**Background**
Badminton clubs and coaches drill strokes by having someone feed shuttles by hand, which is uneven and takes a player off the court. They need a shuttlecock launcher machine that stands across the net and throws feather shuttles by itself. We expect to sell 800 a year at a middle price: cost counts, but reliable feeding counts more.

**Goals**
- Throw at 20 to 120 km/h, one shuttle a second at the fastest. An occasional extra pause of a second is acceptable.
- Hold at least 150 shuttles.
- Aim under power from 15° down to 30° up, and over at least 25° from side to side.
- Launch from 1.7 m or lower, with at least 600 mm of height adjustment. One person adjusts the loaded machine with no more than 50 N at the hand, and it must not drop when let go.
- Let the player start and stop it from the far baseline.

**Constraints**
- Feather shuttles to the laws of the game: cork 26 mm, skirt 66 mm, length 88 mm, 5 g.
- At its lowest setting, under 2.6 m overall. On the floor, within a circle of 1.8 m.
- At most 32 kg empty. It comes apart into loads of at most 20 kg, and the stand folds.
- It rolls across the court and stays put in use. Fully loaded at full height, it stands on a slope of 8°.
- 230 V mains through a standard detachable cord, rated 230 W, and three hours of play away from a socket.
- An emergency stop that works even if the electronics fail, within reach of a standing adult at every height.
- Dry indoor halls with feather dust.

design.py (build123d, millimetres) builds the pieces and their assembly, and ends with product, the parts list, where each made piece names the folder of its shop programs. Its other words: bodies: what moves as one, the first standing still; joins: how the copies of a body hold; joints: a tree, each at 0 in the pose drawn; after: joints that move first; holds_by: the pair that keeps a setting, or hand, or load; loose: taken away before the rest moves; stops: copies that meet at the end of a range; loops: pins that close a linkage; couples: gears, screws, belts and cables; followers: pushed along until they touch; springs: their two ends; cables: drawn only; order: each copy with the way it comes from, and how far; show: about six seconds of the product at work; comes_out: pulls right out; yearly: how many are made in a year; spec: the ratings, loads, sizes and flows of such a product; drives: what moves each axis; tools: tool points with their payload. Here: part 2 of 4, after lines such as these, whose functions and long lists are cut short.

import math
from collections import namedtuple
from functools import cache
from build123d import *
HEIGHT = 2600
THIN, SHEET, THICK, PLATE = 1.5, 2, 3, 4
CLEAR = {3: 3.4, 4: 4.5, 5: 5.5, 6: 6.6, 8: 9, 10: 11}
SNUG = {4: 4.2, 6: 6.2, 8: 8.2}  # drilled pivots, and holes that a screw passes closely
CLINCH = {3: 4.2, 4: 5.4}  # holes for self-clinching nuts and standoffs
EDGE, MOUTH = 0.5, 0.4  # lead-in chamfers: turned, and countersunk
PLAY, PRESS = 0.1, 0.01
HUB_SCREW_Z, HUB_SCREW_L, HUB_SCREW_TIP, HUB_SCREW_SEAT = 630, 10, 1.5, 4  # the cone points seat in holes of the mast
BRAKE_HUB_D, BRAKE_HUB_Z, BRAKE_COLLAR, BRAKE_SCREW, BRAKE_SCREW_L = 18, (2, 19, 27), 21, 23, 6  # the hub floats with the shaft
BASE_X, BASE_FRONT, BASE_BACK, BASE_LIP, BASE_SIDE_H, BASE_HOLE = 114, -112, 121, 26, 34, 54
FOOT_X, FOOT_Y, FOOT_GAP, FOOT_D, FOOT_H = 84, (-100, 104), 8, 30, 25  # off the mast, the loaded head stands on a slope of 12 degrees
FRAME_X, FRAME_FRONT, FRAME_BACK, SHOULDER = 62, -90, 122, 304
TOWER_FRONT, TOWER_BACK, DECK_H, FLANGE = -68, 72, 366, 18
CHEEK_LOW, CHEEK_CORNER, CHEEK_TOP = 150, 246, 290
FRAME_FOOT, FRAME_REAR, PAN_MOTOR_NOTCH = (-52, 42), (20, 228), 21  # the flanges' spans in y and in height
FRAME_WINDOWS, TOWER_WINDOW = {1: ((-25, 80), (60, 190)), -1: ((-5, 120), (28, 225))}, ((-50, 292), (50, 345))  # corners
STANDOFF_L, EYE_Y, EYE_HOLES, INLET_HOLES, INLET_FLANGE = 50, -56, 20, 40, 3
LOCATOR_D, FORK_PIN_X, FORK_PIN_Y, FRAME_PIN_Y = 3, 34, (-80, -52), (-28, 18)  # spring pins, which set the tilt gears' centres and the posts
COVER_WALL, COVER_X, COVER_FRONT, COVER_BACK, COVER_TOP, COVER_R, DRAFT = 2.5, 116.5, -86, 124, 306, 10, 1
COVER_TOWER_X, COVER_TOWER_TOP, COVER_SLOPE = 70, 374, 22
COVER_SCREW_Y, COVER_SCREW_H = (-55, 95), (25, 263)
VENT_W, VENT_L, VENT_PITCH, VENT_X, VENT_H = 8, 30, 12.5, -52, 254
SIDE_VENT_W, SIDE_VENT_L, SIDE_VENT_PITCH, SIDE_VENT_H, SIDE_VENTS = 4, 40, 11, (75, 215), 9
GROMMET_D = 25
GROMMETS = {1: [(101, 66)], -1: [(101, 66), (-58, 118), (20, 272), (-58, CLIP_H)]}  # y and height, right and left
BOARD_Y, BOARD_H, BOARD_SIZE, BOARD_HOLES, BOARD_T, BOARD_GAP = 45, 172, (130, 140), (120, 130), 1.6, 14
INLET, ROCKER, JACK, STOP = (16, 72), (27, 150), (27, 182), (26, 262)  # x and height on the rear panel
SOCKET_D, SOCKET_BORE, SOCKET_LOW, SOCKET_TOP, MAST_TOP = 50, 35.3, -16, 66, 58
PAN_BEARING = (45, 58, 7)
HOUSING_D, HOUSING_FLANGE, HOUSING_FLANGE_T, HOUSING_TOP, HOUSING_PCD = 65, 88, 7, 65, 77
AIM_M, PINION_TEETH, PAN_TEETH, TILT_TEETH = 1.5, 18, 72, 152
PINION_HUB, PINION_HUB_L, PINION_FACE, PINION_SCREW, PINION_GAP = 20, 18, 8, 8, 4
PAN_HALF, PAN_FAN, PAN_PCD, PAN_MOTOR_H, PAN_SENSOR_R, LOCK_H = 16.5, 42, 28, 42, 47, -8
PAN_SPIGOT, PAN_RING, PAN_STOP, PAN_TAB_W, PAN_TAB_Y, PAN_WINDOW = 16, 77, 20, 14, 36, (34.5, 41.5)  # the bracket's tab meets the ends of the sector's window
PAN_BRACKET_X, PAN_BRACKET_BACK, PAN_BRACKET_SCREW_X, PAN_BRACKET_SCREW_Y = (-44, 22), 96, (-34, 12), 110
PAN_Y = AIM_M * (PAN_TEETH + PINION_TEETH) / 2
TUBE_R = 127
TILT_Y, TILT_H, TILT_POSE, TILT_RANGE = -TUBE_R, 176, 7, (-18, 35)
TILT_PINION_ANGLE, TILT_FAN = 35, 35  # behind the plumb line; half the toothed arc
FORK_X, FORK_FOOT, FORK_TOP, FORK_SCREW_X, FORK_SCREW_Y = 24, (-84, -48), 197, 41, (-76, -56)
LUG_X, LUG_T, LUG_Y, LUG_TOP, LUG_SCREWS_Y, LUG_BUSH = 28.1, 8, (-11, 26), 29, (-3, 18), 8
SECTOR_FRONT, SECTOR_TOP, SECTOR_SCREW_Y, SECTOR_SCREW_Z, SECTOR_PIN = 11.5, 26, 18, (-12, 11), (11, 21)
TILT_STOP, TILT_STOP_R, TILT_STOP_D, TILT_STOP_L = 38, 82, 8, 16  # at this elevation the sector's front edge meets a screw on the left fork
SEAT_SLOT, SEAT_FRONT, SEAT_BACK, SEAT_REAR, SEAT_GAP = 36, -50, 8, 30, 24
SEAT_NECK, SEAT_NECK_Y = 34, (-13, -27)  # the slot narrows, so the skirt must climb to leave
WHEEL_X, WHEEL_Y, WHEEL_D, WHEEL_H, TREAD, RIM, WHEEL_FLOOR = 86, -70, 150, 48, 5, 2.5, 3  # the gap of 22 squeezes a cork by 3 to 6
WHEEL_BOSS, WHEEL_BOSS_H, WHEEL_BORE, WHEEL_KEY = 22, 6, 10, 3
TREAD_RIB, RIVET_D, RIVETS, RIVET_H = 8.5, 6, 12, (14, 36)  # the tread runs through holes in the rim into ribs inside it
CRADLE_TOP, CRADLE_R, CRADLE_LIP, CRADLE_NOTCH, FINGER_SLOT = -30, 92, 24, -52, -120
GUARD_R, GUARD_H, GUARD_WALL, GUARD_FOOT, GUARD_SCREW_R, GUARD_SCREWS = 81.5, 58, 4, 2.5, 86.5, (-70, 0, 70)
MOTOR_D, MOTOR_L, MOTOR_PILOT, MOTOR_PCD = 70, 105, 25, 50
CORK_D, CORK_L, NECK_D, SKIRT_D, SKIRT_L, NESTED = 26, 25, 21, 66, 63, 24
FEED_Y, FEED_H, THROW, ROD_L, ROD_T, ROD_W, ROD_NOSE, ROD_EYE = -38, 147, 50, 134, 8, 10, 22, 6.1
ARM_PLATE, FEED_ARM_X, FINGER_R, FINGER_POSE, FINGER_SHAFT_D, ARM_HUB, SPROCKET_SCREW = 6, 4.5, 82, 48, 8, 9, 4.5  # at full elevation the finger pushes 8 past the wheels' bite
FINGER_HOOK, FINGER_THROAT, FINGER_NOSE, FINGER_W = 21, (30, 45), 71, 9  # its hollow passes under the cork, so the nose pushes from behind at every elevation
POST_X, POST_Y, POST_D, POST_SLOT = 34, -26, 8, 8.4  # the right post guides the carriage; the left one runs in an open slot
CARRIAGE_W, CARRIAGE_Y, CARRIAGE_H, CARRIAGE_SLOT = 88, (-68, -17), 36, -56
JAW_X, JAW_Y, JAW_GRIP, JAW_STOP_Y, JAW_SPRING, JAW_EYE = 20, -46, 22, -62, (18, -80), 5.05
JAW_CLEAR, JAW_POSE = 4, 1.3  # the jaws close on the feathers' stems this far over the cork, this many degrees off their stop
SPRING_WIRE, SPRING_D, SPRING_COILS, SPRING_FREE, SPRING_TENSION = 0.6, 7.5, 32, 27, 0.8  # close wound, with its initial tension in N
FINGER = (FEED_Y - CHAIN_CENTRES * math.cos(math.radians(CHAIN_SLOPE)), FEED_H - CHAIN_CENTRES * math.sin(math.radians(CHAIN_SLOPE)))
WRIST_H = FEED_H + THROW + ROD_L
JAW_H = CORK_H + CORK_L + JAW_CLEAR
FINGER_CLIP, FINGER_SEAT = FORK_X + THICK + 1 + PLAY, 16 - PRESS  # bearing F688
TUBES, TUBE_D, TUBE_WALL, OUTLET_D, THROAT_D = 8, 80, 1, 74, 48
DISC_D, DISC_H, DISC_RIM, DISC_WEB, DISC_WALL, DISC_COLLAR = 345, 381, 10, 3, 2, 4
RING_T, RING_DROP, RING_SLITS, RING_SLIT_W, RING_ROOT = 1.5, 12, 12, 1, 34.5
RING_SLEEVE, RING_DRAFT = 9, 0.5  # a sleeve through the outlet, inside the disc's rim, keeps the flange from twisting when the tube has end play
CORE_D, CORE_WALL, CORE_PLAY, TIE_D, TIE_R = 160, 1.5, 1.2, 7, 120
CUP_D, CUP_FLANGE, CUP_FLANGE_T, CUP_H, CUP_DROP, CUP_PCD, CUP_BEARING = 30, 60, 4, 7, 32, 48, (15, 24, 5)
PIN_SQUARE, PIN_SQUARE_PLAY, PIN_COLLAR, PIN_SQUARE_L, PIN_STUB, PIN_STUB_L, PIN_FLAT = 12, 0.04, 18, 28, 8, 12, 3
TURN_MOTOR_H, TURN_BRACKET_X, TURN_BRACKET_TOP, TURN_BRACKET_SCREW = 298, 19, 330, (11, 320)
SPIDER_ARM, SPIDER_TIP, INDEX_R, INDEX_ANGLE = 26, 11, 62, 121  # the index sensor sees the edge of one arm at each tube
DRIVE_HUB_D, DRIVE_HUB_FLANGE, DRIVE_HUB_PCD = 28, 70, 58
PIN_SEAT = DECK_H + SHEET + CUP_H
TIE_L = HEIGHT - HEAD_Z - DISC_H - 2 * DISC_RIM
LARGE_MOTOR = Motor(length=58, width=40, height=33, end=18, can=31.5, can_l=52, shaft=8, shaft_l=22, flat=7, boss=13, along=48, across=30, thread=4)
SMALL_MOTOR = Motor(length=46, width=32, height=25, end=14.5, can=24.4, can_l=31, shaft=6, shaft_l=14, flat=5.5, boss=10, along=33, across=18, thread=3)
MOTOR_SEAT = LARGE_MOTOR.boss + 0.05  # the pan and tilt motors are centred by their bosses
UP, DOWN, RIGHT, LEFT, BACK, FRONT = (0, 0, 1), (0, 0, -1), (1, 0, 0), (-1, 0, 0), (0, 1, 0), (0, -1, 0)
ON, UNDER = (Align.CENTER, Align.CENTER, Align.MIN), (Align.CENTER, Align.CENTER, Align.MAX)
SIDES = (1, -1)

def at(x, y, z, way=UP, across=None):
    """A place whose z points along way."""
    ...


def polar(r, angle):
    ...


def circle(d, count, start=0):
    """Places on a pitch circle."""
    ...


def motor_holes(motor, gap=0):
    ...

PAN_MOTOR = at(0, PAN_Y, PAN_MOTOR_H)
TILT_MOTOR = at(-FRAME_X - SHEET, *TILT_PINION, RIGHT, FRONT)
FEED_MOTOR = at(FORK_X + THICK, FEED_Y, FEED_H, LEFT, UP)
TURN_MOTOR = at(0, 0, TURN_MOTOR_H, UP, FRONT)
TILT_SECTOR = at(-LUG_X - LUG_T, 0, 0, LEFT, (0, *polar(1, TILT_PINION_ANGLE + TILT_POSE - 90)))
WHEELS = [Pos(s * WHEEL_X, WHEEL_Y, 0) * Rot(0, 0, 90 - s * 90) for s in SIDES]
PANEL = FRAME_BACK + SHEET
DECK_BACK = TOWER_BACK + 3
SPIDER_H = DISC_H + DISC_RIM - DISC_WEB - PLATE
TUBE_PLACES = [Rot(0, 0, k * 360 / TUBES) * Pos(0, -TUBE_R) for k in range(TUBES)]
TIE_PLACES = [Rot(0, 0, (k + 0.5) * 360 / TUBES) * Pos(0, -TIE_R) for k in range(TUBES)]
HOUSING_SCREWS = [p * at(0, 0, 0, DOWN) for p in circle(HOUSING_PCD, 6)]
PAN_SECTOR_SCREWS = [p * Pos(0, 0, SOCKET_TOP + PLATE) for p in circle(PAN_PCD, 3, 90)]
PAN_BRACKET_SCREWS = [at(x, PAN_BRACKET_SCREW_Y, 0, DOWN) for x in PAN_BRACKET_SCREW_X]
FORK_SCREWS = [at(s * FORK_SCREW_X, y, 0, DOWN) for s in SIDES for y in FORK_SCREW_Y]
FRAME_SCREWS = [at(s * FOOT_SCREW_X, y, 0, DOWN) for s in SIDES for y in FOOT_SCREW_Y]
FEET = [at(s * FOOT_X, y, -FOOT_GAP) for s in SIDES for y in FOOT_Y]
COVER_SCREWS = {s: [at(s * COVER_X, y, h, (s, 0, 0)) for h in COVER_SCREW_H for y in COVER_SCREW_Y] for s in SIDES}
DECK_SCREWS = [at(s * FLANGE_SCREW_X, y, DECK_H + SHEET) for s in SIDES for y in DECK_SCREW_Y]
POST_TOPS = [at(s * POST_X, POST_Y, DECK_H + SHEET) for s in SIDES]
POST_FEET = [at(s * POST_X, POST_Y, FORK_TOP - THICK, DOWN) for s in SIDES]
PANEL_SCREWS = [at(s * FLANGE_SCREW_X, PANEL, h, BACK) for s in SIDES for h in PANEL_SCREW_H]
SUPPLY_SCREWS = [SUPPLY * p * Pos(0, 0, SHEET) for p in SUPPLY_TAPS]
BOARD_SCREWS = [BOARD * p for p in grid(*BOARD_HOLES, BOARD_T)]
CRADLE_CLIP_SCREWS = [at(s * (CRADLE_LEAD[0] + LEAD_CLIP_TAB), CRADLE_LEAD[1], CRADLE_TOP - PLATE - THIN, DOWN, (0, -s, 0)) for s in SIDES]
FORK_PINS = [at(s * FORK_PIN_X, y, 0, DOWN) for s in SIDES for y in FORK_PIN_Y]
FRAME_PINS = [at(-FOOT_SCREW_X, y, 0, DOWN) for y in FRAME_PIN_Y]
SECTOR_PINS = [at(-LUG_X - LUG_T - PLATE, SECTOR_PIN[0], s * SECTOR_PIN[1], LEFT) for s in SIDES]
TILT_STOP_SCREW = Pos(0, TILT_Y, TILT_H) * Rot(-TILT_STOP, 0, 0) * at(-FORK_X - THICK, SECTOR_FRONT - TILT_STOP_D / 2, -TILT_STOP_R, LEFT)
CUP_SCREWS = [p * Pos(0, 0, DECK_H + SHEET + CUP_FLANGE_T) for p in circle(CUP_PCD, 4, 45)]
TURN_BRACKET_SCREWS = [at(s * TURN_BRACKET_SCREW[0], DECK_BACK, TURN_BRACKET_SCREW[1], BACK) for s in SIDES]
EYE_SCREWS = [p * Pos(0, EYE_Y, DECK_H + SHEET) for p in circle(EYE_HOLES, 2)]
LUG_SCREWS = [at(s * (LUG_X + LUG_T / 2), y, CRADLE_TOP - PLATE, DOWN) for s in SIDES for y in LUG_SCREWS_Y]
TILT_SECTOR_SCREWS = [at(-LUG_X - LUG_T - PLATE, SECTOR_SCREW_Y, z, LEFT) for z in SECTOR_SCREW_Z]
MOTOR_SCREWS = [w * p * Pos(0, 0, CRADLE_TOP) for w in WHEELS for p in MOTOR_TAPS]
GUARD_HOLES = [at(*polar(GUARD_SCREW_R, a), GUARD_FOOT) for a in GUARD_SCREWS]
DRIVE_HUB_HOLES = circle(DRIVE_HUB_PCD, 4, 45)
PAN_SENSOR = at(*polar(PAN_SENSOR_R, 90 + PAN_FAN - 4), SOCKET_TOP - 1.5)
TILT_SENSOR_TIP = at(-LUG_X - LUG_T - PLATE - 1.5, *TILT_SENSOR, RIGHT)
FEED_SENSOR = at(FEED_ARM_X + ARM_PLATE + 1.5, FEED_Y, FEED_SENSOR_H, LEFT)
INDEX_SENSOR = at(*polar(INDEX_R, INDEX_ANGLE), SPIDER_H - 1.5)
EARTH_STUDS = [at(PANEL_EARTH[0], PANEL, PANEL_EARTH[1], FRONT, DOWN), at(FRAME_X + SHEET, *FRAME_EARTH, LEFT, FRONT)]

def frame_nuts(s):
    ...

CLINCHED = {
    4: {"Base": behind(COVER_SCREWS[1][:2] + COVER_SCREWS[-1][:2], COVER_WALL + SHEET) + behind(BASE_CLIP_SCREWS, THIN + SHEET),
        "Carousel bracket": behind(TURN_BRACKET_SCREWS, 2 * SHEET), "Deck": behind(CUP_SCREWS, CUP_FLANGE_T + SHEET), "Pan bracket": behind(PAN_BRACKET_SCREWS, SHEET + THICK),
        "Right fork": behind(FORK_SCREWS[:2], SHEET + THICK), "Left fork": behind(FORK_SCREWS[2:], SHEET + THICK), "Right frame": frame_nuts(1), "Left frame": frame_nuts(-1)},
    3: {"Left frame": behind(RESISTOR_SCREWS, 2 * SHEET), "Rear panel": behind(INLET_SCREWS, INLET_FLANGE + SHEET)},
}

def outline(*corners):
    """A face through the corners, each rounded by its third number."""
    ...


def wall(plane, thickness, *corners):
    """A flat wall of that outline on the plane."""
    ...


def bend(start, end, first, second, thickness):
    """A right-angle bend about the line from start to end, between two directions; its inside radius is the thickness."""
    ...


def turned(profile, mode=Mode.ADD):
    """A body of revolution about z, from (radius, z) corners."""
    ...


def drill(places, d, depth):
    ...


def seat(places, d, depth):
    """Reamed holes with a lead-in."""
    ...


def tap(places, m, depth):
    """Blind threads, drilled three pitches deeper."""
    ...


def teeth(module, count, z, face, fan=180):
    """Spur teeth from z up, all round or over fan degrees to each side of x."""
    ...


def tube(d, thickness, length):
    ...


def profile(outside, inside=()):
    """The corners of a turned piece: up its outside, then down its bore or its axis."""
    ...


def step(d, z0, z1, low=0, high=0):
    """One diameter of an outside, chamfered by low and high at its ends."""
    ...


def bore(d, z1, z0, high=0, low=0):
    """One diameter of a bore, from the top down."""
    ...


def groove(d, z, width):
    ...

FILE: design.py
# Head: the chassis
def make_base():
    side, front = BASE_X - 2 * SHEET, BASE_FRONT + 2 * SHEET
    first, last = COVER_FRONT + 8, BASE_BACK - 4
    with BuildPart() as base:
        wall(Plane.XY, SHEET, (-side, front), (side, front), (side, BASE_BACK, 3), (-side, BASE_BACK, 3))
        bend((4 - side, front, 2 * SHEET), (side - 4, front, 2 * SHEET), DOWN, FRONT, SHEET)
        wall(Plane.XZ.offset(-BASE_FRONT - SHEET), SHEET, (4 - side, 2 * SHEET), (side - 4, 2 * SHEET), (side - 4, BASE_LIP, 4), (4 - side, BASE_LIP, 4))
        for s in SIDES:
            bend((s * side, first, 2 * SHEET), (s * side, last, 2 * SHEET), DOWN, (s, 0, 0), SHEET)
            wall(Plane.YZ.offset(s * (BASE_X - SHEET / 2) - SHEET / 2), SHEET, (first, 2 * SHEET), (last, 2 * SHEET), (last, BASE_SIDE_H, 4), (first, BASE_SIDE_H, 4))
        drill(CLINCHED[4]["Base"], CLINCH[4], SHEET)
        drill([at(0, 0, SHEET)], BASE_HOLE, SHEET)
        drill(HOUSING_SCREWS + FORK_SCREWS + FRAME_SCREWS, CLEAR[4], SHEET)
        with BuildSketch():  # the pan bracket takes its place from the housing
            with Locations(*[p.position for p in PAN_BRACKET_SCREWS]):
                SlotCenterToCenter(2, CLEAR[4], rotation=90)
        extrude(amount=SHEET, mode=Mode.SUBTRACT)
        drill(FORK_PINS + FRAME_PINS, LOCATOR_D, SHEET)
        drill([p * Pos(0, 0, FOOT_GAP + SHEET) for p in FEET], CLEAR[6], SHEET)
    return base.part


def side_frame(s):
    """The right (1) or left (-1) wall of the head, with its four flanges."""
    inner, outer, out, inward = s * (FRAME_X - SHEET), s * (FRAME_X + 2 * SHEET), (s, 0, 0), s * (FRAME_X - FLANGE)
    front, back, low, top = FRAME_FRONT + 2 * SHEET, FRAME_BACK - 2 * SHEET, 3 * SHEET, DECK_H - 2 * SHEET
    near, far, high = PAN_Y - PAN_MOTOR_NOTCH, PAN_Y + PAN_MOTOR_NOTCH, PAN_MOTOR_H + 5
    notch = [(near, low), (near, high, 8), (far, high, 8), (far, low)] if s < 0 else []  # over the pan motor
    (foot0, foot1), (rear0, rear1) = FRAME_FOOT, FRAME_REAR
    with BuildPart() as frame:
        with BuildSketch(Plane.YZ.offset(s * (FRAME_X + SHEET / 2))):
            add(outline((front, low, 2), *notch, (back, low, 2), (back, SHOULDER, 4), (TOWER_BACK, SHOULDER, 2), (TOWER_BACK, top), (TOWER_FRONT, top), (TOWER_FRONT, SHOULDER, 2), (front, SHOULDER, 4)))
            for (y0, h0), (y1, h1) in (FRAME_WINDOWS[s], TOWER_WINDOW):
                with Locations(((y0 + y1) / 2, (h0 + h1) / 2)):
                    RectangleRounded(y1 - y0, h1 - h0, 8, mode=Mode.SUBTRACT)
            with Locations(*GROMMETS[s]):
                Circle(GROMMET_D / 2, mode=Mode.SUBTRACT)
        extrude(amount=SHEET / 2, both=True)
        bend((outer, foot0, low), (outer, foot1, low), (-s, 0, 0), DOWN, SHEET)
        wall(Plane.XY.offset(SHEET), SHEET, (outer, foot0), (outer + s * FLANGE, foot0, 3), (outer + s * FLANGE, foot1, 3), (outer, foot1))
        bend((outer, front, CHEEK_LOW), (outer, front, CHEEK_TOP), (-s, 0, 0), FRONT, SHEET)
        wall(Plane.XZ.offset(-FRAME_FRONT - SHEET), SHEET, (outer, CHEEK_LOW), (s * BASE_X, CHEEK_LOW, 4), (s * BASE_X, CHEEK_CORNER, 4), (outer + s * 4, CHEEK_TOP), (outer, CHEEK_TOP))
        bend((inner, back, rear0), (inner, back, rear1), out, BACK, SHEET)
        wall(Plane.XZ.offset(-FRAME_BACK), SHEET, (inner, rear0), (inward, rear0, 3), (inward, rear1, 3), (inner, rear1))
        bend((inner, TOWER_FRONT, top), (inner, TOWER_BACK - 4, top), out, UP, SHEET)
        wall(Plane.XY.offset(DECK_H - SHEET), SHEET, (inner, TOWER_FRONT), (inward, TOWER_FRONT, 3), (inward, TOWER_BACK - 4, 3), (inner, TOWER_BACK - 4))
        drill(frame_nuts(s), CLINCH[4], SHEET)
        if s > 0:
            drill(SUPPLY_SCREWS, CLEAR[4], SHEET)
            drill([EARTH_STUDS[1] * Pos(0, 0, SHEET)], 4, SHEET)
        else:
            drill([TILT_MOTOR * Pos(0, 0, SHEET)], MOTOR_SEAT, SHEET)
            drill(FRAME_PINS, LOCATOR_D, 2 * SHEET)
            drill(CLINCHED[3]["Left frame"], CLINCH[3], SHEET)
            drill([TILT_MOTOR * p for p in motor_holes(LARGE_MOTOR, SHEET)], CLEAR[4], SHEET)
            drill([TILT_SENSOR_TIP], SNUG[8], FRAME_X)
            drill(BOARD_SCREWS, CLINCH[3], BOARD_T + BOARD_GAP + SHEET)
    return frame.part


def make_right_frame():
    return side_frame(1)


def make_left_frame():
    return side_frame(-1)


def fork(s):
    """An arm that carries a tilt pivot, a bearing of the finger's shaft and a post; the right one carries the feed motor too, the left one the tilt's stop."""
    outer, low, top = s * (FORK_X + 2 * THICK), SHEET + 2 * THICK, FORK_TOP - 2 * THICK
    y0, y1 = POST_Y - 8, POST_Y + 12
    _, stop_y, stop_h = TILT_STOP_SCREW.position
    nose = [(FINGER[0] - 14, FINGER[1] + 12, 12), (FINGER[0] - 14, FINGER[1] - 10, 12)]
    if s < 0:
        nose = [(FINGER[0] - 8, FINGER[1] + 13, 12), (stop_y - 8, stop_h + 4, 6), (stop_y - 8, stop_h - 7, 6), (FINGER[0] + 6, stop_h - 22, 20)]
    with BuildPart() as arm:
        with BuildSketch(Plane.YZ.offset(s * (FORK_X + THICK / 2))):
            add(outline((FORK_FOOT[0], low), (FORK_FOOT[1], low), (FORK_FOOT[1], 70, 20), (y1, 100, 10), (y1, top), (y0, top), (y0 - 8, top - 3, 5), (-70, TILT_H - 4, 20), (TILT_Y + 28, TILT_H - 4, 15), (TILT_Y + 8, TILT_H + 11, 10), (TILT_Y - 9, TILT_H + 11, 8), (TILT_Y - 9, FINGER[1] + 17, 8), *nose, (FORK_FOOT[0], 36, 15)))
            add(outline((-124, 112, 6), (-68, 66, 6), (-68, 150, 6), (-116, 150, 6)), mode=Mode.SUBTRACT)
        extrude(amount=THICK / 2, both=True)
        bend((outer, FORK_FOOT[0], low), (outer, FORK_FOOT[1], low), (-s, 0, 0), DOWN, THICK)
        wall(Plane.XY.offset(SHEET), THICK, (outer, FORK_FOOT[0]), (outer + s * FLANGE, FORK_FOOT[0], 3), (outer + s * FLANGE, FORK_FOOT[1], 3), (outer, FORK_FOOT[1]))
        bend((outer, y0, top), (outer, y1, top), (-s, 0, 0), UP, THICK)
        wall(Plane.XY.offset(FORK_TOP - THICK), THICK, (outer, y0), (outer + s * 14, y0, 3), (outer + s * 14, y1, 3), (outer, y1))
        drill(FORK_SCREWS, CLINCH[4], SHEET + THICK)
        drill(FORK_PINS, LOCATOR_D, SHEET + THICK)
        drill(POST_FEET, CLEAR[4], THICK)
        drill([at(outer, TILT_Y, TILT_H, (s, 0, 0))], 5, 2 * THICK)
        seat([at(s * (FORK_X + THICK), *FINGER, (s, 0, 0))], FINGER_SEAT, THICK)
        if s > 0:
            drill([FEED_MOTOR * Pos(0, 0, THICK)], LARGE_MOTOR.boss + 1, THICK)
            drill([FEED_MOTOR * p for p in motor_holes(LARGE_MOTOR, THICK)], CLEAR[4], THICK)
            drill([FEED_SENSOR], 8, FORK_X)
        else:
            drill([TILT_STOP_SCREW], 6, THICK)
    return arm.part


def make_right_fork():
    return fork(1)


def make_left_fork():
    return fork(-1)


def make_deck():
    x, corner, top = FRAME_X + 1, DECK_BACK - 2 * SHEET, DECK_H - SHEET
    with BuildPart() as deck:
        wall(Plane.XY.offset(DECK_H), SHEET, (-x, TOWER_FRONT, 4), (x, TOWER_FRONT, 4), (x, corner), (-x, corner))
        bend((1 - FRAME_X, corner, top), (FRAME_X - 1, corner, top), UP, BACK, SHEET)
        wall(Plane.XZ.offset(-corner - 2 * SHEET), SHEET, (1 - FRAME_X, top), (1 - FRAME_X, COVER_TOP + 1, 2), (FRAME_X - 1, COVER_TOP + 1, 2), (FRAME_X - 1, top))
        drill(DECK_SCREWS + POST_TOPS + TURN_BRACKET_SCREWS, CLEAR[4], SHEET)
        drill(EYE_SCREWS, CLEAR[3], SHEET)
        drill(CLINCHED[4]["Deck"], CLINCH[4], SHEET)
        drill([at(0, 0, DECK_H + SHEET)], CUP_D + 2 * PLAY, SHEET)
        drill([INDEX_SENSOR], SNUG[8], SPIDER_H - DECK_H)
    return deck.part


def make_rear_panel():
    x, top = FRAME_X + 1.5, COVER_TOP - SHEET
    with BuildPart() as panel:
        with BuildSketch(Plane.XZ.offset(-PANEL)):
            add(outline((-x, 0, 2), (x, 0, 2), (x, top - 1.5), (-x, top - 1.5)))
            with Locations(*[(VENT_X + k * VENT_PITCH, VENT_H) for k in range(4)]):
                SlotOverall(VENT_L, VENT_W, rotation=90, mode=Mode.SUBTRACT)
            with Locations(INLET):  # IEC 60320 C14 with switch and fuse
                RectangleRounded(27.5, 47.5, 1, mode=Mode.SUBTRACT)
            with Locations(ROCKER):
                Rectangle(19.2, 12.9, mode=Mode.SUBTRACT)
            with Locations(JACK):
                Circle(SNUG[8] / 2, mode=Mode.SUBTRACT)
            with Locations(STOP):
                Circle(22.3 / 2, mode=Mode.SUBTRACT)
        extrude(amount=SHEET)
        bend((-x, PANEL - 2 * SHEET, top - 1.5), (x, PANEL - 2 * SHEET, top - 1.5), BACK, UP, SHEET)
        wall(Plane.XY.offset(top + 0.5), SHEET, (-x, PANEL - 2 * SHEET), (-x, TOWER_BACK + 2.5, 2), (x, TOWER_BACK + 2.5, 2), (x, PANEL - 2 * SHEET))
        drill(PANEL_SCREWS, CLEAR[4], SHEET)
        drill(CLINCHED[3]["Rear panel"], CLINCH[3], SHEET)
        drill([EARTH_STUDS[0] * Pos(0, 0, SHEET)], 4, SHEET)
    return panel.part


def cover_body(less, low=-30):
    """The right cover's outer shape, or with less its room; it is drawn off along x."""
    rim, slope = FRAME_X + SHEET, math.tan(math.radians(DRAFT))

    def block(y0, y1, top, reach):
        rows = [(x, less + (x - rim) * slope) for x in (rim, reach)]
        return [Plane.YZ.offset(x) * outline((y0 + d, low), (y1 - d, low), (y1 - d, top - d, COVER_R - d), (y0 + d, top - d, COVER_R - d)) for x, d in rows]

    foot = COVER_TOWER_X + COVER_SLOPE + 10
    with BuildPart(mode=Mode.PRIVATE) as tower:
        loft(block(TOWER_FRONT - 3, TOWER_BACK + 3, COVER_TOWER_TOP, foot + 5), ruled=True)
        shift = less * math.sqrt(2)
        extrude(Plane.XZ * outline((COVER_TOWER_X - less, 2 * HEIGHT), (COVER_TOWER_X - less, COVER_TOP + COVER_SLOPE - shift + less, 12 + less), (foot - shift, COVER_TOP - 10), (foot - shift, low), (2 * COVER_X, low), (2 * COVER_X, 2 * HEIGHT)), amount=COVER_BACK, both=True, mode=Mode.SUBTRACT)
    with BuildPart(mode=Mode.PRIVATE) as body:
        loft(block(COVER_FRONT, COVER_BACK, COVER_TOP, COVER_X - less), ruled=True)
        fillet([e for e in body.faces().sort_by(Axis.X)[-1].edges() if e.center().Z > low + 1], 7 - less)
        add(tower.part)
    return body.part


def side_cover():
    rim, low = FRAME_X + SHEET, SHEET + 0.5
    with BuildPart() as cover:
        add(cover_body(0))
        add(cover_body(COVER_WALL), mode=Mode.SUBTRACT)
        extrude(Plane.XZ * outline((rim, -40), (COVER_X, -40), (COVER_X, low), (rim, low + (COVER_X - rim) * math.tan(math.radians(DRAFT)))), amount=2 * COVER_BACK, both=True, mode=Mode.SUBTRACT)
        with BuildSketch(Plane.YZ.offset(COVER_X)):  # vents
            with Locations(*[(sum(COVER_SCREW_Y) / 2, h) for h in SIDE_VENT_H]):
                with GridLocations(SIDE_VENT_PITCH, 0, SIDE_VENTS, 1):
                    SlotOverall(SIDE_VENT_L, SIDE_VENT_W, rotation=90)
        extrude(amount=-COVER_WALL, mode=Mode.SUBTRACT)
        drill(COVER_SCREWS[1], CLEAR[4], COVER_WALL)
    return cover.part


def make_right_cover():
    return side_cover()


def make_left_cover():
    return mirror(side_cover(), Plane.YZ)


# Pan
SOCKET = ([*step(SOCKET_D, 0, SHEET - SOCKET_LOW, 1), *step(PAN_BEARING[0], SHEET - SOCKET_LOW, SOCKET_TOP - SOCKET_LOW, 0, EDGE), *step(PAN_SPIGOT - 0.04, SOCKET_TOP - SOCKET_LOW, SOCKET_TOP - SOCKET_LOW + PLATE, 0, EDGE)], bore(SOCKET_BORE, MAST_TOP - SOCKET_LOW, 0, 0, 1))
SOCKET_LOCK = at(-SOCKET_D / 2, 0, LOCK_H - SOCKET_LOW, LEFT)
SOCKET_TAPS = [Pos(0, 0, -PLATE - SOCKET_LOW) * p for p in PAN_SECTOR_SCREWS]


def make_mast_socket():
    """Takes a mast of 35."""
    outside, inside = SOCKET
    with BuildPart() as socket:
        turned([*outside, (0, outside[-1][1]), (0, inside[0][1]), *inside])
        drill([SOCKET_LOCK], 8, SOCKET_D / 2)
        drill(SOCKET_TAPS, 5, SOCKET_TOP - MAST_TOP)
    return socket.part


HOUSING_L = HOUSING_TOP - SHEET
HOUSING = ([*step(HOUSING_FLANGE, 0, HOUSING_FLANGE_T, EDGE, EDGE), *step(HOUSING_D, HOUSING_FLANGE_T, HOUSING_L, 0, EDGE)], [*bore(PAN_BEARING[1] - PRESS, HOUSING_L, HOUSING_L - PAN_BEARING[2], EDGE), *bore(PAN_BEARING[1] - 3, HOUSING_L - PAN_BEARING[2], PAN_BEARING[2]), *bore(PAN_BEARING[1] - PRESS, PAN_BEARING[2], 0, 0, EDGE)])


def make_pan_housing():
    with BuildPart() as housing:
        turned(profile(*HOUSING))
        drill(HOUSING_SCREWS, 4, HOUSING_FLANGE_T)
    return housing.part


def pan_sector_blank():
    tip, apex = AIM_M * (PAN_TEETH / 2 + 1), -PAN_TAB_W / 2 / math.sin(math.radians(PAN_STOP))
    with BuildSketch(mode=Mode.PRIVATE) as window:
        Circle(PAN_WINDOW[1])
        Circle(PAN_WINDOW[0], mode=Mode.SUBTRACT)
        add(Pos(apex, 0) * outline((0, 0), polar(2 * tip, -PAN_STOP), polar(2 * tip, PAN_STOP)), mode=Mode.INTERSECT)
    with BuildPart() as sector:
        with BuildSketch():
            Circle(tip)
            add(outline((0, 0), polar(2 * tip, -PAN_FAN), polar(2 * tip, PAN_FAN)), mode=Mode.INTERSECT)
            Circle(SOCKET_D / 2)
            add(window.sketch, mode=Mode.SUBTRACT)
        extrude(amount=PLATE)
        seat([at(0, 0, 0, DOWN)], PAN_SPIGOT, PLATE)
        drill([Rot(0, 0, -90) * Pos(0, 0, -SOCKET_TOP) * p for p in PAN_SECTOR_SCREWS], CLEAR[5], PLATE)
    return sector.part


def make_pan_sector():
    with BuildPart() as sector:
        add(pan_sector_blank())
        teeth(AIM_M, PAN_TEETH, 0, PLATE, PAN_FAN + 1)
    return sector.part


PINION_L = PINION_HUB_L + PINION_FACE
PINION_BLANK = ([*step(PINION_HUB, 0, PINION_HUB_L, EDGE), *step(AIM_M * (PINION_TEETH + 2), PINION_HUB_L, PINION_L)], bore(LARGE_MOTOR.shaft, PINION_L, 0, EDGE, EDGE))


def make_motor_pinion():
    with BuildPart() as pinion:
        turned(profile(*PINION_BLANK))
        teeth(AIM_M, PINION_TEETH, PINION_HUB_L, PINION_FACE)
        drill([at(PINION_HUB / 2, 0, PINION_SCREW, RIGHT)], 4, PINION_HUB / 2)
    return pinion.part


def make_pan_bracket():
    """Its ring fits the pan housing and so sets the gears' centres; its tab is the pan's stop."""
    tab, root, relief = PAN_TAB_W / 2, PAN_TAB_Y + 2 * THICK, PAN_TAB_W / 2 + THICK
    (x0, x1), y, top, low = PAN_BRACKET_X, PAN_BRACKET_BACK, PAN_MOTOR_H - THICK, SHEET + 2 * THICK
    with BuildPart() as bracket:
        with BuildSketch(Plane.XY.offset(PAN_MOTOR_H)):
            Circle(PAN_RING / 2)
            add(outline((x0, y - 2 * THICK), (x0, 28, 10), (1 - PAN_RING / 2, 0), (PAN_RING / 2 - 1, 0), (x1 + 10, 20), (x1, 48, 10), (x1, y - 2 * THICK)))
            Circle((HOUSING_D + 2 * PLAY) / 2, mode=Mode.SUBTRACT)
            add(outline((-relief, 0), (relief, 0), (relief, root), (-relief, root)), mode=Mode.SUBTRACT)
        extrude(amount=THICK)
        bend((-tab, root, PAN_MOTOR_H + 2 * THICK), (tab, root, PAN_MOTOR_H + 2 * THICK), DOWN, FRONT, THICK)
        wall(Plane.XZ.offset(-PAN_TAB_Y - THICK), THICK, (-tab, PAN_MOTOR_H + 2 * THICK), (tab, PAN_MOTOR_H + 2 * THICK), (tab, SOCKET_TOP + PLATE + 1, 1), (-tab, SOCKET_TOP + PLATE + 1, 1))
        bend((x0, y - 2 * THICK, top), (x1, y - 2 * THICK, top), UP, BACK, THICK)
        wall(Plane.XZ.offset(-y), THICK, (x0, low), (x1, low), (x1, top), (x0, top))
        bend((x0, y + THICK, low), (x1, y + THICK, low), FRONT, DOWN, THICK)
        wall(Plane.XY.offset(SHEET), THICK, (x0, y + THICK), (x1, y + THICK), (x1, BASE_BACK - 3, 3), (x0, BASE_BACK - 3, 3))
        drill([PAN_MOTOR * Pos(0, 0, THICK)], MOTOR_SEAT, THICK)
        drill([PAN_MOTOR * p for p in motor_holes(LARGE_MOTOR, THICK)], CLEAR[4], THICK)
        drill([PAN_SENSOR], 8, SOCKET_TOP - PAN_MOTOR_H)
        drill(CLINCHED[4]["Pan bracket"], CLINCH[4], THICK)
    return bracket.part


# Tilt and wheels
def make_cradle_plate():
    low, front, ear = CRADLE_TOP - PLATE, WHEEL_Y - CRADLE_R, LUG_X + LUG_T
    with BuildPart() as plate:
        with BuildSketch(Plane.XY.offset(low)):
            with Locations(*[(s * WHEEL_X, WHEEL_Y) for s in SIDES]):
                Circle(CRADLE_R)
            add(outline((-ear + 0.3, LUG_Y[1], 2), (-ear + 0.3, WHEEL_Y), (ear - 0.3, WHEEL_Y), (ear - 0.3, LUG_Y[1], 2)))
            add(outline((-WHEEL_X, front), (WHEEL_X, front), (WHEEL_X, WHEEL_Y), (-WHEEL_X, WHEEL_Y)))
            add(outline((-LUG_X, 2 * LUG_Y[1]), (-LUG_X, CRADLE_NOTCH, 4), (-6, CRADLE_NOTCH, 3), (-6, FINGER_SLOT, 4), (6, FINGER_SLOT, 4), (6, CRADLE_NOTCH, 3), (LUG_X, CRADLE_NOTCH, 4), (LUG_X, 2 * LUG_Y[1])), mode=Mode.SUBTRACT)
            for s in SIDES:  # windows under the wheels
                with Locations((s * WHEEL_X, WHEEL_Y)):
                    for a in (-36, 36):
                        SlotArc(Edge.make_circle(58, start_angle=90 - s * 90 + a - 17, end_angle=90 - s * 90 + a + 17), 24, mode=Mode.SUBTRACT)
                    Circle(MOTOR_PILOT / 2 + PLAY, mode=Mode.SUBTRACT)
        extrude(amount=PLATE)
        bend((-WHEEL_X, front, low - PLATE), (WHEEL_X, front, low - PLATE), UP, FRONT, PLATE)
        wall(Plane.XZ.offset(-front + PLATE), PLATE, (-WHEEL_X, low - PLATE), (-WHEEL_X, CRADLE_TOP - CRADLE_LIP, 5), (WHEEL_X, CRADLE_TOP - CRADLE_LIP, 5), (WHEEL_X, low - PLATE))
        drill(MOTOR_SCREWS, CLEAR[5], PLATE)
        drill(LUG_SCREWS, CLEAR[4], PLATE)
        drill([w * Pos(0, 0, CRADLE_TOP) * p for w in WHEELS for p in GUARD_HOLES], 4, GUARD_FOOT + PLATE)
        drill(CRADLE_CLIP_SCREWS, 4, THIN + PLATE)
    return plate.part

def make_tilt_lug():
    with BuildPart() as lug:
        wall(Plane.YZ.offset(-LUG_T / 2), LUG_T, (LUG_Y[0], CRADLE_TOP, 1), (LUG_Y[1], CRADLE_TOP, 1), (LUG_Y[1], LUG_TOP, 1), (LUG_Y[0], LUG_TOP, 1))
        seat([at(s * LUG_T / 2, 0, 0, (s, 0, 0)) for s in SIDES], LUG_BUSH, LUG_T)
        drill([Pos(LUG_X + LUG_T / 2 + PLATE, 0, 0) * p for p in TILT_SECTOR_SCREWS], 5, LUG_T)
        drill([Pos(LUG_X + LUG_T / 2 + PLATE, 0, 0) * p for p in SECTOR_PINS], LOCATOR_D, LUG_T)
        tap([at(0, y, z, way) for y in LUG_SCREWS_Y for z, way in ((LUG_TOP, UP), (CRADLE_TOP, DOWN))], 4, 10)
    return lug.part


def make_seat():
    """The right rail; turned over, it is the left one. The shuttle hangs between them by its skirt, and its cork falls clear through their open back."""
    x, half, neck = LUG_X + LUG_T + 1, SEAT_SLOT / 2, SEAT_NECK / 2
    with BuildPart() as rail:
        with BuildSketch():
            add(outline((SEAT_GAP / 2, SEAT_REAR, 2), (SEAT_GAP / 2, SEAT_BACK), (half, SEAT_BACK), (half, SEAT_NECK_Y[0]), (neck, SEAT_NECK_Y[1]), (neck, SEAT_FRONT, 2), (half + 8, SEAT_FRONT, 3), (x, -14, 6), (x, SEAT_REAR, 3)))
            with Locations((0, SEAT_BACK)):
                Circle(half, mode=Mode.SUBTRACT)
        extrude(amount=SHEET / 2, both=True)
        drill([at(LUG_X + LUG_T / 2, y, SHEET / 2) for y in LUG_SCREWS_Y], CLEAR[4], SHEET)
    return rail.part


def tilt_sector_blank():
    tip, ear = AIM_M * (TILT_TEETH / 2 + 1), SECTOR_PIN[0] - 1.5 * LOCATOR_D

    def own(y, z):
        return tuple((TILT_SECTOR.inverse() * Pos(0, y, z)).position)[:2]

    with BuildPart() as sector:
        with BuildSketch():
            Circle(tip)
            add(outline((*own(ear, SECTOR_TOP), 3), (*own(ear, -SECTOR_TOP), 3), own(SECTOR_FRONT, CRADLE_TOP + 2), (*own(SECTOR_FRONT, -TILT_STOP_R - 10), 20), polar(tip, TILT_FAN), polar(1.3 * tip, TILT_FAN), polar(1.3 * tip, -TILT_FAN), polar(tip, -TILT_FAN), (*own(22, SECTOR_TOP), 5)), mode=Mode.INTERSECT)
            add(outline((*own(26, -26), 6), (*polar(94, TILT_FAN - 10), 8), (*polar(98, 0), 20), (*polar(84, 16 - TILT_FAN), 8)), mode=Mode.SUBTRACT)
        extrude(amount=PLATE)
        drill([TILT_SECTOR.inverse() * p for p in TILT_SECTOR_SCREWS], CLEAR[5], PLATE)
        drill([TILT_SECTOR.inverse() * p for p in SECTOR_PINS], LOCATOR_D, PLATE)
    return sector.part


def make_tilt_sector():
    with BuildPart() as sector:
        add(tilt_sector_blank())
        teeth(AIM_M, TILT_TEETH, 0, PLATE, TILT_FAN + 2)
    return sector.part


RIM_D = WHEEL_D - 2 * TREAD
WHEEL_HUB_SHAPE = ([*step(WHEEL_BOSS, -WHEEL_BOSS_H, 0, EDGE), *step(RIM_D, 0, WHEEL_H)], [*bore(RIM_D - 2 * RIM, WHEEL_H, WHEEL_FLOOR + 1, EDGE), (RIM_D / 2 - RIM - 1, WHEEL_FLOOR), *bore(WHEEL_BORE, WHEEL_FLOOR, -WHEEL_BOSS_H, 0, EDGE)])
KEYWAY_TO = WHEEL_BORE / 2 + 1.4  # DIN 6885
RIVET_HOLES = [Rot(0, 0, k * 360 / RIVETS) * at(RIM_D / 2, 0, h, RIGHT) for k in range(RIVETS) for h in RIVET_H]


def make_wheel_hub():
    outside, inside = WHEEL_HUB_SHAPE
    with BuildPart() as hub:
        turned([*outside, *inside])
        with Locations((KEYWAY_TO / 2, 0, -WHEEL_BOSS_H)):
            Box(KEYWAY_TO, WHEEL_KEY, WHEEL_BOSS_H + WHEEL_FLOOR, align=ON, mode=Mode.SUBTRACT)
        drill(RIVET_HOLES, RIVET_D, 2 * RIM)
    return hub.part


def make_wheel_tread():
    """Bonded to the primed rim and keyed through it; the wheel is then balanced to G6.3 by spot drilling the hub's floor."""
    lean = WHEEL_H * math.tan(math.radians(DRAFT / 2))
    with BuildPart() as tread:
        turned([(RIM_D / 2, 0), (WHEEL_D / 2, 0), (WHEEL_D / 2 - lean, WHEEL_H, 1), (RIM_D / 2, WHEEL_H)])
        with Locations(*RIVET_HOLES):
            Cylinder(RIVET_D / 2, RIM + EDGE, align=UNDER)
        with Locations(*[p * Pos(0, 0, WHEEL_FLOOR) for p in circle(RIM_D - 2 * RIM, RIVETS)]):
            Cone(TREAD_RIB / 2, TREAD_RIB / 2 - lean, WHEEL_H - WHEEL_FLOOR, align=ON)
        add(make_wheel_hub(), mode=Mode.SUBTRACT)
    return tread.part


def make_wheel_guard():
    lean, inner = GUARD_H * math.tan(math.radians(DRAFT)), GUARD_R - GUARD_WALL
    with BuildPart() as guard:
        turned([(inner, 0), (CRADLE_R, 0), (CRADLE_R - 0.1, GUARD_FOOT, 0.8), (GUARD_R, GUARD_FOOT, 0.8), (GUARD_R - lean, GUARD_H, 0.8), (inner + lean, GUARD_H, 0.8)])
        extrude(Plane.XZ * outline((0, 0), (2 * lean, 2 * GUARD_H), (-2 * CRADLE_R, 2 * GUARD_H), (-2 * CRADLE_R, 0)), amount=2 * CRADLE_R, both=True, mode=Mode.SUBTRACT)
        drill(GUARD_HOLES, CLEAR[4], GUARD_FOOT)
    return guard.part


# Feed
def make_feed_crank():
    with BuildPart() as crank:
        with BuildSketch():
            with Locations((THROW / 2 - 1, 0)):
                SlotCenterToCenter(THROW, 16)
        extrude(amount=ARM_PLATE)
        seat([at(0, 0, ARM_PLATE)], LARGE_MOTOR.shaft, ARM_PLATE)
        drill([at(THROW, 0, ARM_PLATE)], 5, ARM_PLATE)
        drill([at(-ARM_HUB, 0, ARM_PLATE / 2, LEFT)], 3, ARM_HUB)
    return crank.part


def make_feed_rod():
    """The nose over its upper eye opens the jaws while the rod leans."""
    with BuildPart() as rod:
        with BuildSketch(Plane.YZ):
            add(outline((-ROD_W / 2, 0), (ROD_W / 2, 0), (ROD_W / 2, ROD_L + ROD_NOSE, 3), (-ROD_W / 2, ROD_L + ROD_NOSE, 1)))
            with Locations((0, 0), (0, ROD_L)):
                Circle(7)
        extrude(amount=ROD_T / 2, both=True)
        drill([at(ROD_T / 2, 0, z, RIGHT) for z in (0, ROD_L)], ROD_EYE, ROD_T)
    return rod.part


def make_finger():
    (near, far), back = FINGER_THROAT, -FINGER_HOOK - FINGER_W
    with BuildPart() as finger:
        with BuildSketch():
            Circle(ARM_HUB)
            add(outline((-4, -6), (near - 4, back, 16), (far + 6, back, 20), (FINGER_R + 1, -6, 2), (FINGER_NOSE, 5, 2), (far, -FINGER_HOOK, 10), (near, -FINGER_HOOK, 10), (2, 6)))
        extrude(amount=ARM_PLATE / 2, both=True)
        seat([at(0, 0, -ARM_PLATE / 2, DOWN)], FINGER_SHAFT_D, ARM_PLATE)
        drill([at(-ARM_HUB, 0, 0, LEFT)], 3, ARM_HUB)
    return finger.part


FINGER_SHAFT = (step(FINGER_SHAFT_D, -FINGER_CLIP - 3, FINGER_CLIP + 3, EDGE, EDGE), [])
FINGER_GROOVES = [(6, -FINGER_CLIP - 0.75, 0.75), (6, FINGER_CLIP, 0.75)]  # DIN 6799 6
FINGER_FLAT = (-5, FORK_X - 1.5, 3)  # from, to and distance from the axis


def make_finger_shaft():
    with BuildPart() as shaft:
        turned(profile(*FINGER_SHAFT))
        for place in FINGER_GROOVES:
            groove(*place)
        with Locations((-FINGER_FLAT[2], 0, FINGER_FLAT[0])):
            Box(4, 8, FINGER_FLAT[1] - FINGER_FLAT[0], align=(Align.MAX, Align.CENTER, Align.MIN), mode=Mode.SUBTRACT)
    return shaft.part


def rod_with_threads(d, length):
    with BuildPart() as rod:
        Cylinder(d / 2, length, align=ON)
        tap([at(0, 0, length), at(0, 0, 0, DOWN)], 4, 11)
    return rod.part


def make_post():
    return rod_with_threads(POST_D, DECK_H - FORK_TOP)


WRIST_Z = WRIST_H - JAW_H  # on the carriage, whose top is its origin
WRIST_PIN_D, WRIST_PIN_L, JAW_STOP_D, JAW_STOP_DEEP, JAW_TAP, DOWEL_GRIP = 6, 60, 4, 11, 10, 0.05


def carriage_plan():
    x, slot = CARRIAGE_W / 2, ROD_T / 2 + 0.3
    with BuildSketch(mode=Mode.PRIVATE) as plan:
        add(outline((-x, CARRIAGE_Y[1], 3), (-x, CARRIAGE_Y[0], 8), (x, CARRIAGE_Y[0], 8), (x, CARRIAGE_Y[1], 3), (slot, CARRIAGE_Y[1], 1), (slot, CARRIAGE_SLOT, 4.2), (-slot, CARRIAGE_SLOT, 4.2), (-slot, CARRIAGE_Y[1], 1)))
        with Locations((-x, POST_Y)):
            SlotCenterToCenter(2 * (x - POST_X + 2), POST_SLOT, mode=Mode.SUBTRACT)
    return plan.sketch


def make_carriage():
    with BuildPart() as carriage:
        extrude(carriage_plan(), amount=CARRIAGE_H, dir=DOWN)
        seat([at(POST_X, POST_Y, -CARRIAGE_H, DOWN)], POST_D + PLAY, CARRIAGE_H)
        seat([at(-CARRIAGE_W / 2, FEED_Y, WRIST_Z, LEFT)], WRIST_PIN_D - DOWEL_GRIP, WRIST_PIN_L + 1)
        tap([at(s * JAW_X, JAW_Y, 0) for s in SIDES], 4, JAW_TAP)
        drill([at(0, JAW_STOP_Y, 0)], JAW_STOP_D - DOWEL_GRIP, JAW_STOP_DEEP + 1)
    return carriage.part


def make_jaw():
    """The right jaw, about its pivot; turned over, it is the left one."""
    tail, tip = FEED_Y - ROD_W / 2 - 0.05 + (JAW_X - ROD_T / 2) * math.sin(math.radians(JAW_POSE)), -TUBE_R - 10
    with BuildPart() as jaw:
        with BuildSketch():
            with Locations((-JAW_X, -JAW_Y)):
                add(outline((0.6, tail, 0.5), (0.6, JAW_Y - 5), (2, JAW_Y - 8), (2, JAW_STOP_Y - 5, 2), (9, JAW_STOP_Y - 14, 5), (7, tip + 3, 1), (12, tip, 2), (JAW_X, tip, 4), (JAW_X + 6, JAW_SPRING[1], 20), (JAW_X + 6, JAW_Y + 6, 5), (JAW_X - 6, JAW_Y + 6, 2), (JAW_X - 9, tail, 2)))
                with Locations(((JAW_GRIP - CORK_D) / 2, -TUBE_R)):
                    Circle(CORK_D / 2, mode=Mode.SUBTRACT)
        extrude(amount=SHEET / 2, both=True)
        drill([at(0, 0, SHEET / 2)], JAW_EYE, SHEET)
        drill([at(JAW_SPRING[0] - JAW_X, JAW_SPRING[1] - JAW_Y, SHEET / 2)], 3, SHEET)
    return jaw.part


JAW_LEVEL = JAW_H + PLAY + SHEET / 2
JAWS = [Pos(s * JAW_X, JAW_Y, JAW_LEVEL) * Rot(0, 0, s * JAW_POSE) for s in SIDES]
SPRING_POSTS = [p * Pos(s * (JAW_SPRING[0] - JAW_X), JAW_SPRING[1] - JAW_Y, -SHEET / 2) for s, p in zip(SIDES, JAWS)]
SPRING_POST_L, SPRING_NECK = 8, 6.5
SPRING_L, SPRING_Y, SPRING_LEVEL = 2 * SPRING_POSTS[0].position.X - 3, SPRING_POSTS[0].position.Y, SPRING_POSTS[0].position.Z + SPRING_NECK


def make_jaw_spring():
    return tube(SPRING_D, SPRING_WIRE, SPRING_L)


# Carousel
CUP_SHOULDERS = (CUP_H - CUP_BEARING[2], CUP_BEARING[2] - CUP_DROP)
CUP = ([*step(CUP_D, -CUP_DROP, 0, EDGE), *step(CUP_FLANGE, 0, CUP_FLANGE_T, EDGE, EDGE), *step(CUP_D, CUP_FLANGE_T, CUP_H, 0, EDGE)],
       [*bore(CUP_BEARING[1] - PRESS, CUP_H, CUP_SHOULDERS[0], EDGE), *bore(CUP_BEARING[1] - 2.5, *CUP_SHOULDERS), *bore(CUP_BEARING[1] - PRESS, CUP_SHOULDERS[1], -CUP_DROP, 0, EDGE)])
CUP_HOLES = [Pos(0, 0, -DECK_H - SHEET) * p for p in CUP_SCREWS]


def make_bearing_cup():
    """Its two bearings take the carousel's weight and tilting moment; the motor only turns it."""
    with BuildPart() as cup:
        turned(profile(*CUP))
        drill(CUP_HOLES, CLEAR[4], CUP_FLANGE_T)
    return cup.part


def make_carousel_bracket():
    """Hangs the carousel's motor on the back of the deck."""
    x, corner, low = TURN_BRACKET_X, DECK_BACK - 3 * SHEET, TURN_MOTOR_H + 2 * SHEET
    with BuildPart() as bracket:
        wall(Plane.XY.offset(TURN_MOTOR_H), SHEET, (-x, -SMALL_MOTOR.end, 3), (x, -SMALL_MOTOR.end, 3), (x, corner), (-x, corner))
        bend((-x, corner, low), (x, corner, low), DOWN, BACK, SHEET)
        wall(Plane.XZ.offset(SHEET - DECK_BACK), SHEET, (-x, low), (x, low), (x, TURN_BRACKET_TOP, 3), (-x, TURN_BRACKET_TOP, 3))
        drill([TURN_MOTOR * Pos(0, 0, SHEET)], SMALL_MOTOR.boss + 2 * PLAY, SHEET)
        drill([TURN_MOTOR * p for p in motor_holes(SMALL_MOTOR, SHEET)], CLEAR[3], SHEET)
        drill(CLINCHED[4]["Carousel bracket"], CLINCH[4], SHEET)
    return bracket.part


PIN_GROOVE = (14.3, -CUP_H - CUP_DROP - 1.1, 1.1)  # DIN 471 15
PIN_SHOULDER = PIN_GROOVE[1] - 1.9
PIN_LOW, PIN_TOP = PIN_SHOULDER - PIN_STUB_L, 2 + PIN_SQUARE_L
DRIVE_PIN = ([*step(PIN_STUB, PIN_LOW, PIN_SHOULDER, EDGE), *step(CUP_BEARING[0], PIN_SHOULDER, 0, EDGE), *step(PIN_COLLAR, 0, 2), *step(PIN_COLLAR - 2, 2, PIN_TOP, 0, 2)], [])


def make_drive_pin():
    with BuildPart() as pin:
        turned(profile(*DRIVE_PIN))
        groove(*PIN_GROOVE)
        with BuildSketch(Plane.XY.offset(2)):
            Circle(PIN_COLLAR)
            Rectangle(PIN_SQUARE - PIN_SQUARE_PLAY, PIN_SQUARE - PIN_SQUARE_PLAY, mode=Mode.SUBTRACT)
        extrude(amount=PIN_SQUARE_L, mode=Mode.SUBTRACT)
        with Locations((0, -PIN_FLAT, PIN_LOW)):
            Box(PIN_STUB, PIN_STUB, PIN_STUB_L - 2, align=(Align.CENTER, Align.MAX, Align.MIN), mode=Mode.SUBTRACT)
    return pin.part


def make_carousel_spider():
    """Carries the tie rods and backs the lower disc, inside its rim."""
    end = TIE_R + SPIDER_TIP / 2
    with BuildPart() as spider:
        with BuildSketch():
            Circle(DRIVE_HUB_FLANGE / 2 + 2)
            with PolarLocations(0, TUBES, 180 / TUBES):
                add(outline((0, -SPIDER_ARM / 2), (end, -SPIDER_TIP / 2, 4), (end, SPIDER_TIP / 2, 4), (0, SPIDER_ARM / 2)))
        extrude(amount=-PLATE)
        drill(TIE_PLACES + DRIVE_HUB_HOLES, CLEAR[4], PLATE)
        drill([Pos()], DRIVE_HUB_D + 0.2, PLATE)
    return spider.part


DRIVE_HUB_SEAT = SPIDER_H - PIN_SEAT - 2
DRIVE_HUB = ([*step(DRIVE_HUB_FLANGE, 0, DRIVE_HUB_SEAT, EDGE, EDGE), *step(DRIVE_HUB_D, DRIVE_HUB_SEAT, PIN_SQUARE_L, 0, EDGE)], bore(PIN_SQUARE, PIN_SQUARE_L, 0, 0, 1))


def make_carousel_hub():
    with BuildPart() as hub:
        turned(profile(*DRIVE_HUB))
        Box(PIN_SQUARE, PIN_SQUARE, PIN_SQUARE_L, align=ON, mode=Mode.SUBTRACT)
        drill([p * Pos(0, 0, DRIVE_HUB_SEAT) for p in DRIVE_HUB_HOLES], 4, DRIVE_HUB_SEAT)
    return hub.part


def ridge(inner, height):
    """The section of a ring that stands on the disc's web, with draft."""
    lean = height * math.tan(math.radians(DRAFT))
    return [(inner, 0), (inner + DISC_WALL, 0), (inner + DISC_WALL - lean, height), (inner + lean, height)]


def make_carousel_disc():
    """Lower and upper end of the carousel; the tubes stand on z = 0."""
    r, lean = DISC_D / 2, DISC_RIM * math.tan(math.radians(DRAFT))
    with BuildPart(mode=Mode.PRIVATE) as collar:
        turned(ridge(TUBE_D / 2 + 0.2, DISC_COLLAR))
    with BuildPart() as disc:
        turned([(0, 0), (0, -DISC_WEB), (r - DISC_WEB, -DISC_WEB, 1), (r - DISC_WEB + lean, -DISC_RIM), (r - lean, -DISC_RIM), (r, 0)])
        turned(ridge(CORE_D / 2 - CORE_WALL - CORE_PLAY - DISC_WALL, DISC_COLLAR))
        with Locations(*TUBE_PLACES):
            add(collar.part)
        drill(TUBE_PLACES, OUTLET_D, DISC_WEB)
        drill(TIE_PLACES + DRIVE_HUB_HOLES, CLEAR[4], DISC_WEB)
        drill([Pos()], DRIVE_HUB_D + 0.2, DISC_WEB)
    return disc.part


THROAT_INSIDE = [(THROAT_D / 2, -RING_DROP), (THROAT_D / 2 + 0.1, 1 - RING_DROP), (OUTLET_D / 2 - 1.7, RING_T)]
THROAT_OUTSIDE = [(OUTLET_D / 2 - 1.4, 0), (THROAT_D / 2 + 1.2, -RING_DROP)]


def make_throat_ring():
    """Twelve soft petals, 85 Shore A, hold a full stack of 1.1 N and fold aside for one skirt at about 6 N."""
    outer, inner, lean = OUTLET_D / 2 - PLAY, THROAT_OUTSIDE[0][0], RING_SLEEVE * math.tan(math.radians(RING_DRAFT))
    sleeve = [(outer, 0), (outer - lean, -RING_SLEEVE), (inner + lean, -RING_SLEEVE), (inner, 0, 0.5)]
    with BuildPart() as ring:
        turned([*THROAT_INSIDE, (TUBE_D / 2, RING_T), (TUBE_D / 2, 0), *sleeve, THROAT_OUTSIDE[1]])
        with BuildSketch():
            with PolarLocations(THROAT_D / 2, RING_SLITS):
                SlotOverall(2 * RING_ROOT - THROAT_D, RING_SLIT_W)
        extrude(amount=RING_DROP, both=True, mode=Mode.SUBTRACT)
    return ring.part


def make_shuttle_tube():
    return tube(TUBE_D, TUBE_WALL, TIE_L - RING_T)


def make_core_tube():
    return tube(CORE_D, CORE_WALL, TIE_L)


def make_tie_rod():
    return rod_with_threads(TIE_D, TIE_L)


def make_control_board():
    with BuildPart() as board:
        with BuildSketch():
            Rectangle(*BOARD_SIZE)
            with GridLocations(*BOARD_HOLES, 2, 2):
                Circle(3.2 / 2, mode=Mode.SUBTRACT)
        extrude(amount=BOARD_T)
    return board.part


# Bought parts, to their catalogue sizes
BUTTON_HEADS = {3: (5.7, 1.65, 2), 4: (7.6, 2.2, 2.5), 5: (9.5, 2.75, 3), 6: (10.5, 3.3, 4), 8: (14, 4.4, 5)}  # ISO 7380: across, high, key
SHOULDER_HEADS = {5: (9, 4), 6: (10, 4.5), 8: (13, 5.5)}  # ISO 7379: across, high
NUTS = {4: (7, 3.2, 5), 5: (8, 4.7, 6.2), 6: (10, 5.2, 7), 8: (13, 6.8, 9.2), 10: (16, 8.4, 11.4)}  # ISO 4032 and ISO 10511: flats, hexagon, with the insert


def hexagon(flats, z, height, mode=Mode.ADD):
    with BuildSketch(Plane.XY.offset(z), mode=Mode.PRIVATE) as sketch:
        RegularPolygon(flats / 2, 6, major_radius=False)
    extrude(sketch.sketch, amount=height, mode=mode)


@cache
def make_screw(m, length):
    d, k, key = BUTTON_HEADS[m]
    with BuildPart() as screw:
        turned([(0, -length), *step(m, -length, 0, 0.12 * m), (d / 2, 0), (d / 2, 0.15 * k), (0.45 * d, 0.4 * k), (0.35 * d, 0.75 * k), (0.21 * d, k), (0, k)])
        hexagon(key, k, -0.6 * k, Mode.SUBTRACT)
    return screw.part


@cache
def make_set_screw(m, length):
    with BuildPart() as screw:
        turned(profile(step(m, -length, 0, 0.12 * m)))
        hexagon(m / 2, 0, -0.35 * length, Mode.SUBTRACT)
    return screw.part


def make_cap_screw(length):
    """ISO 4762, M5."""
    with BuildPart() as screw:
        turned(profile([*step(5, -length, 0, 0.6), *step(8.5, 0, 5, 0, 0.5)]))
        hexagon(4, 5, -2.5, Mode.SUBTRACT)
    return screw.part


def make_cone_screw():
    with BuildPart() as screw:
        turned(profile(step(6, -HUB_SCREW_L, 0, (6 - HUB_SCREW_TIP) / 2)))
        hexagon(3, 0, -3.5, Mode.SUBTRACT)
    return screw.part


@cache
def make_clinch_nut(m):
    d, height = {3: (6.3, 1.5), 4: (7.9, 2)}[m]
    with BuildPart() as nut:
        turned(profile([*step(CLINCH[m], -0.9, 0), *step(d, 0, height)], bore(m, height, -0.9)))
    return nut.part


def make_ring_terminal():
    with BuildPart() as terminal:
        with BuildSketch():
            Circle(4)
            Rectangle(8, 3.4, align=(Align.MIN, Align.CENTER))
            Circle(4.3 / 2, mode=Mode.SUBTRACT)
        extrude(amount=0.8)
        with Locations(at(7, 0, 1.6, RIGHT)):
            Cylinder(2.1, 10, align=ON)
    return terminal.part


def make_spring_post():
    with BuildPart() as post:
        turned(profile(step(3, 0, SPRING_POST_L, 0.3, 0.3)))
        groove(1.5, SPRING_NECK - 0.5, 1)
    return post.part


@cache
def make_nut(m, height=None):
    """A nylon-insert nut, or a plain one of that height."""
    flats, body, whole = NUTS[m]
    with BuildPart() as nut:
        hexagon(flats, 0, height or body)
        if not height:
            turned(profile(step(0.94 * flats, body, whole, 0, 0.9)))
        drill([Pos(0, 0, whole)], m, whole)
    return nut.part


@cache
def make_ring(inside, outside, height):
    return tube(outside, (outside - inside) / 2, height)


@cache
def make_pin(d, length):
    """A spring pin, about its middle."""
    with BuildPart() as pin:
        turned(profile(step(d, -length / 2, length / 2, 0.1 * d, 0.1 * d), bore(0.6 * d, length / 2, -length / 2)))
    return pin.part


def make_dowel(d, length):
    with BuildPart() as dowel:
        turned(profile(step(d, 0, length, 0.1 * d, 0.1 * d)))
    return dowel.part


@cache
def make_flanged(inside, outside, length, flange, thick):
    """A flanged bush or bearing ring; the flange seats on z = 0."""
    with BuildPart() as bush:
        turned(profile([*step(outside, thick - length, 0, 0.2), *step(flange, 0, thick)], bore(inside, thick, thick - length)))
    return bush.part


@cache
def make_clip(groove_d, outside, thick):
    with BuildPart() as clip:
        add(make_ring(groove_d, outside, thick))
        mouth = outline((0, -0.42 * groove_d), (outside, -0.5 * groove_d), (outside, 0.5 * groove_d), (0, 0.42 * groove_d))
        extrude(mouth, amount=thick, mode=Mode.SUBTRACT)
    return clip.part


@cache
def make_shoulder_screw(d, length, m, thread):
    across, high = SHOULDER_HEADS[d]
    with BuildPart() as screw:
        turned(profile([*step(m, -thread, 0, 0.4), *step(d, 0, length), *step(across, length, length + high, 0, 0.4)]))
        hexagon(d / 2, length + high, -0.4 * d, Mode.SUBTRACT)
    return screw.part


@cache
def make_standoff():
    with BuildPart() as standoff:
        hexagon(7, 0, STANDOFF_L)
        Cylinder(2, 8, align=UNDER)
        drill([Pos(0, 0, STANDOFF_L)], 4, 8)
    return standoff.part


@cache
def make_star_knob(stud):
    with BuildPart() as knob:
        with BuildSketch(Plane.XY.offset(10)):
            Circle(16)
            with PolarLocations(18.5, 7):
                Circle(5, mode=Mode.SUBTRACT)
            fillet(vertices(), 2)
        extrude(amount=11)
        turned(profile([*step(6, -stud, 0, 0.6), *step(12, 0, 10)]))
    return knob.part


BRAKE_TAP = at(BRAKE_COLLAR / 2, 0, BRAKE_SCREW, RIGHT)
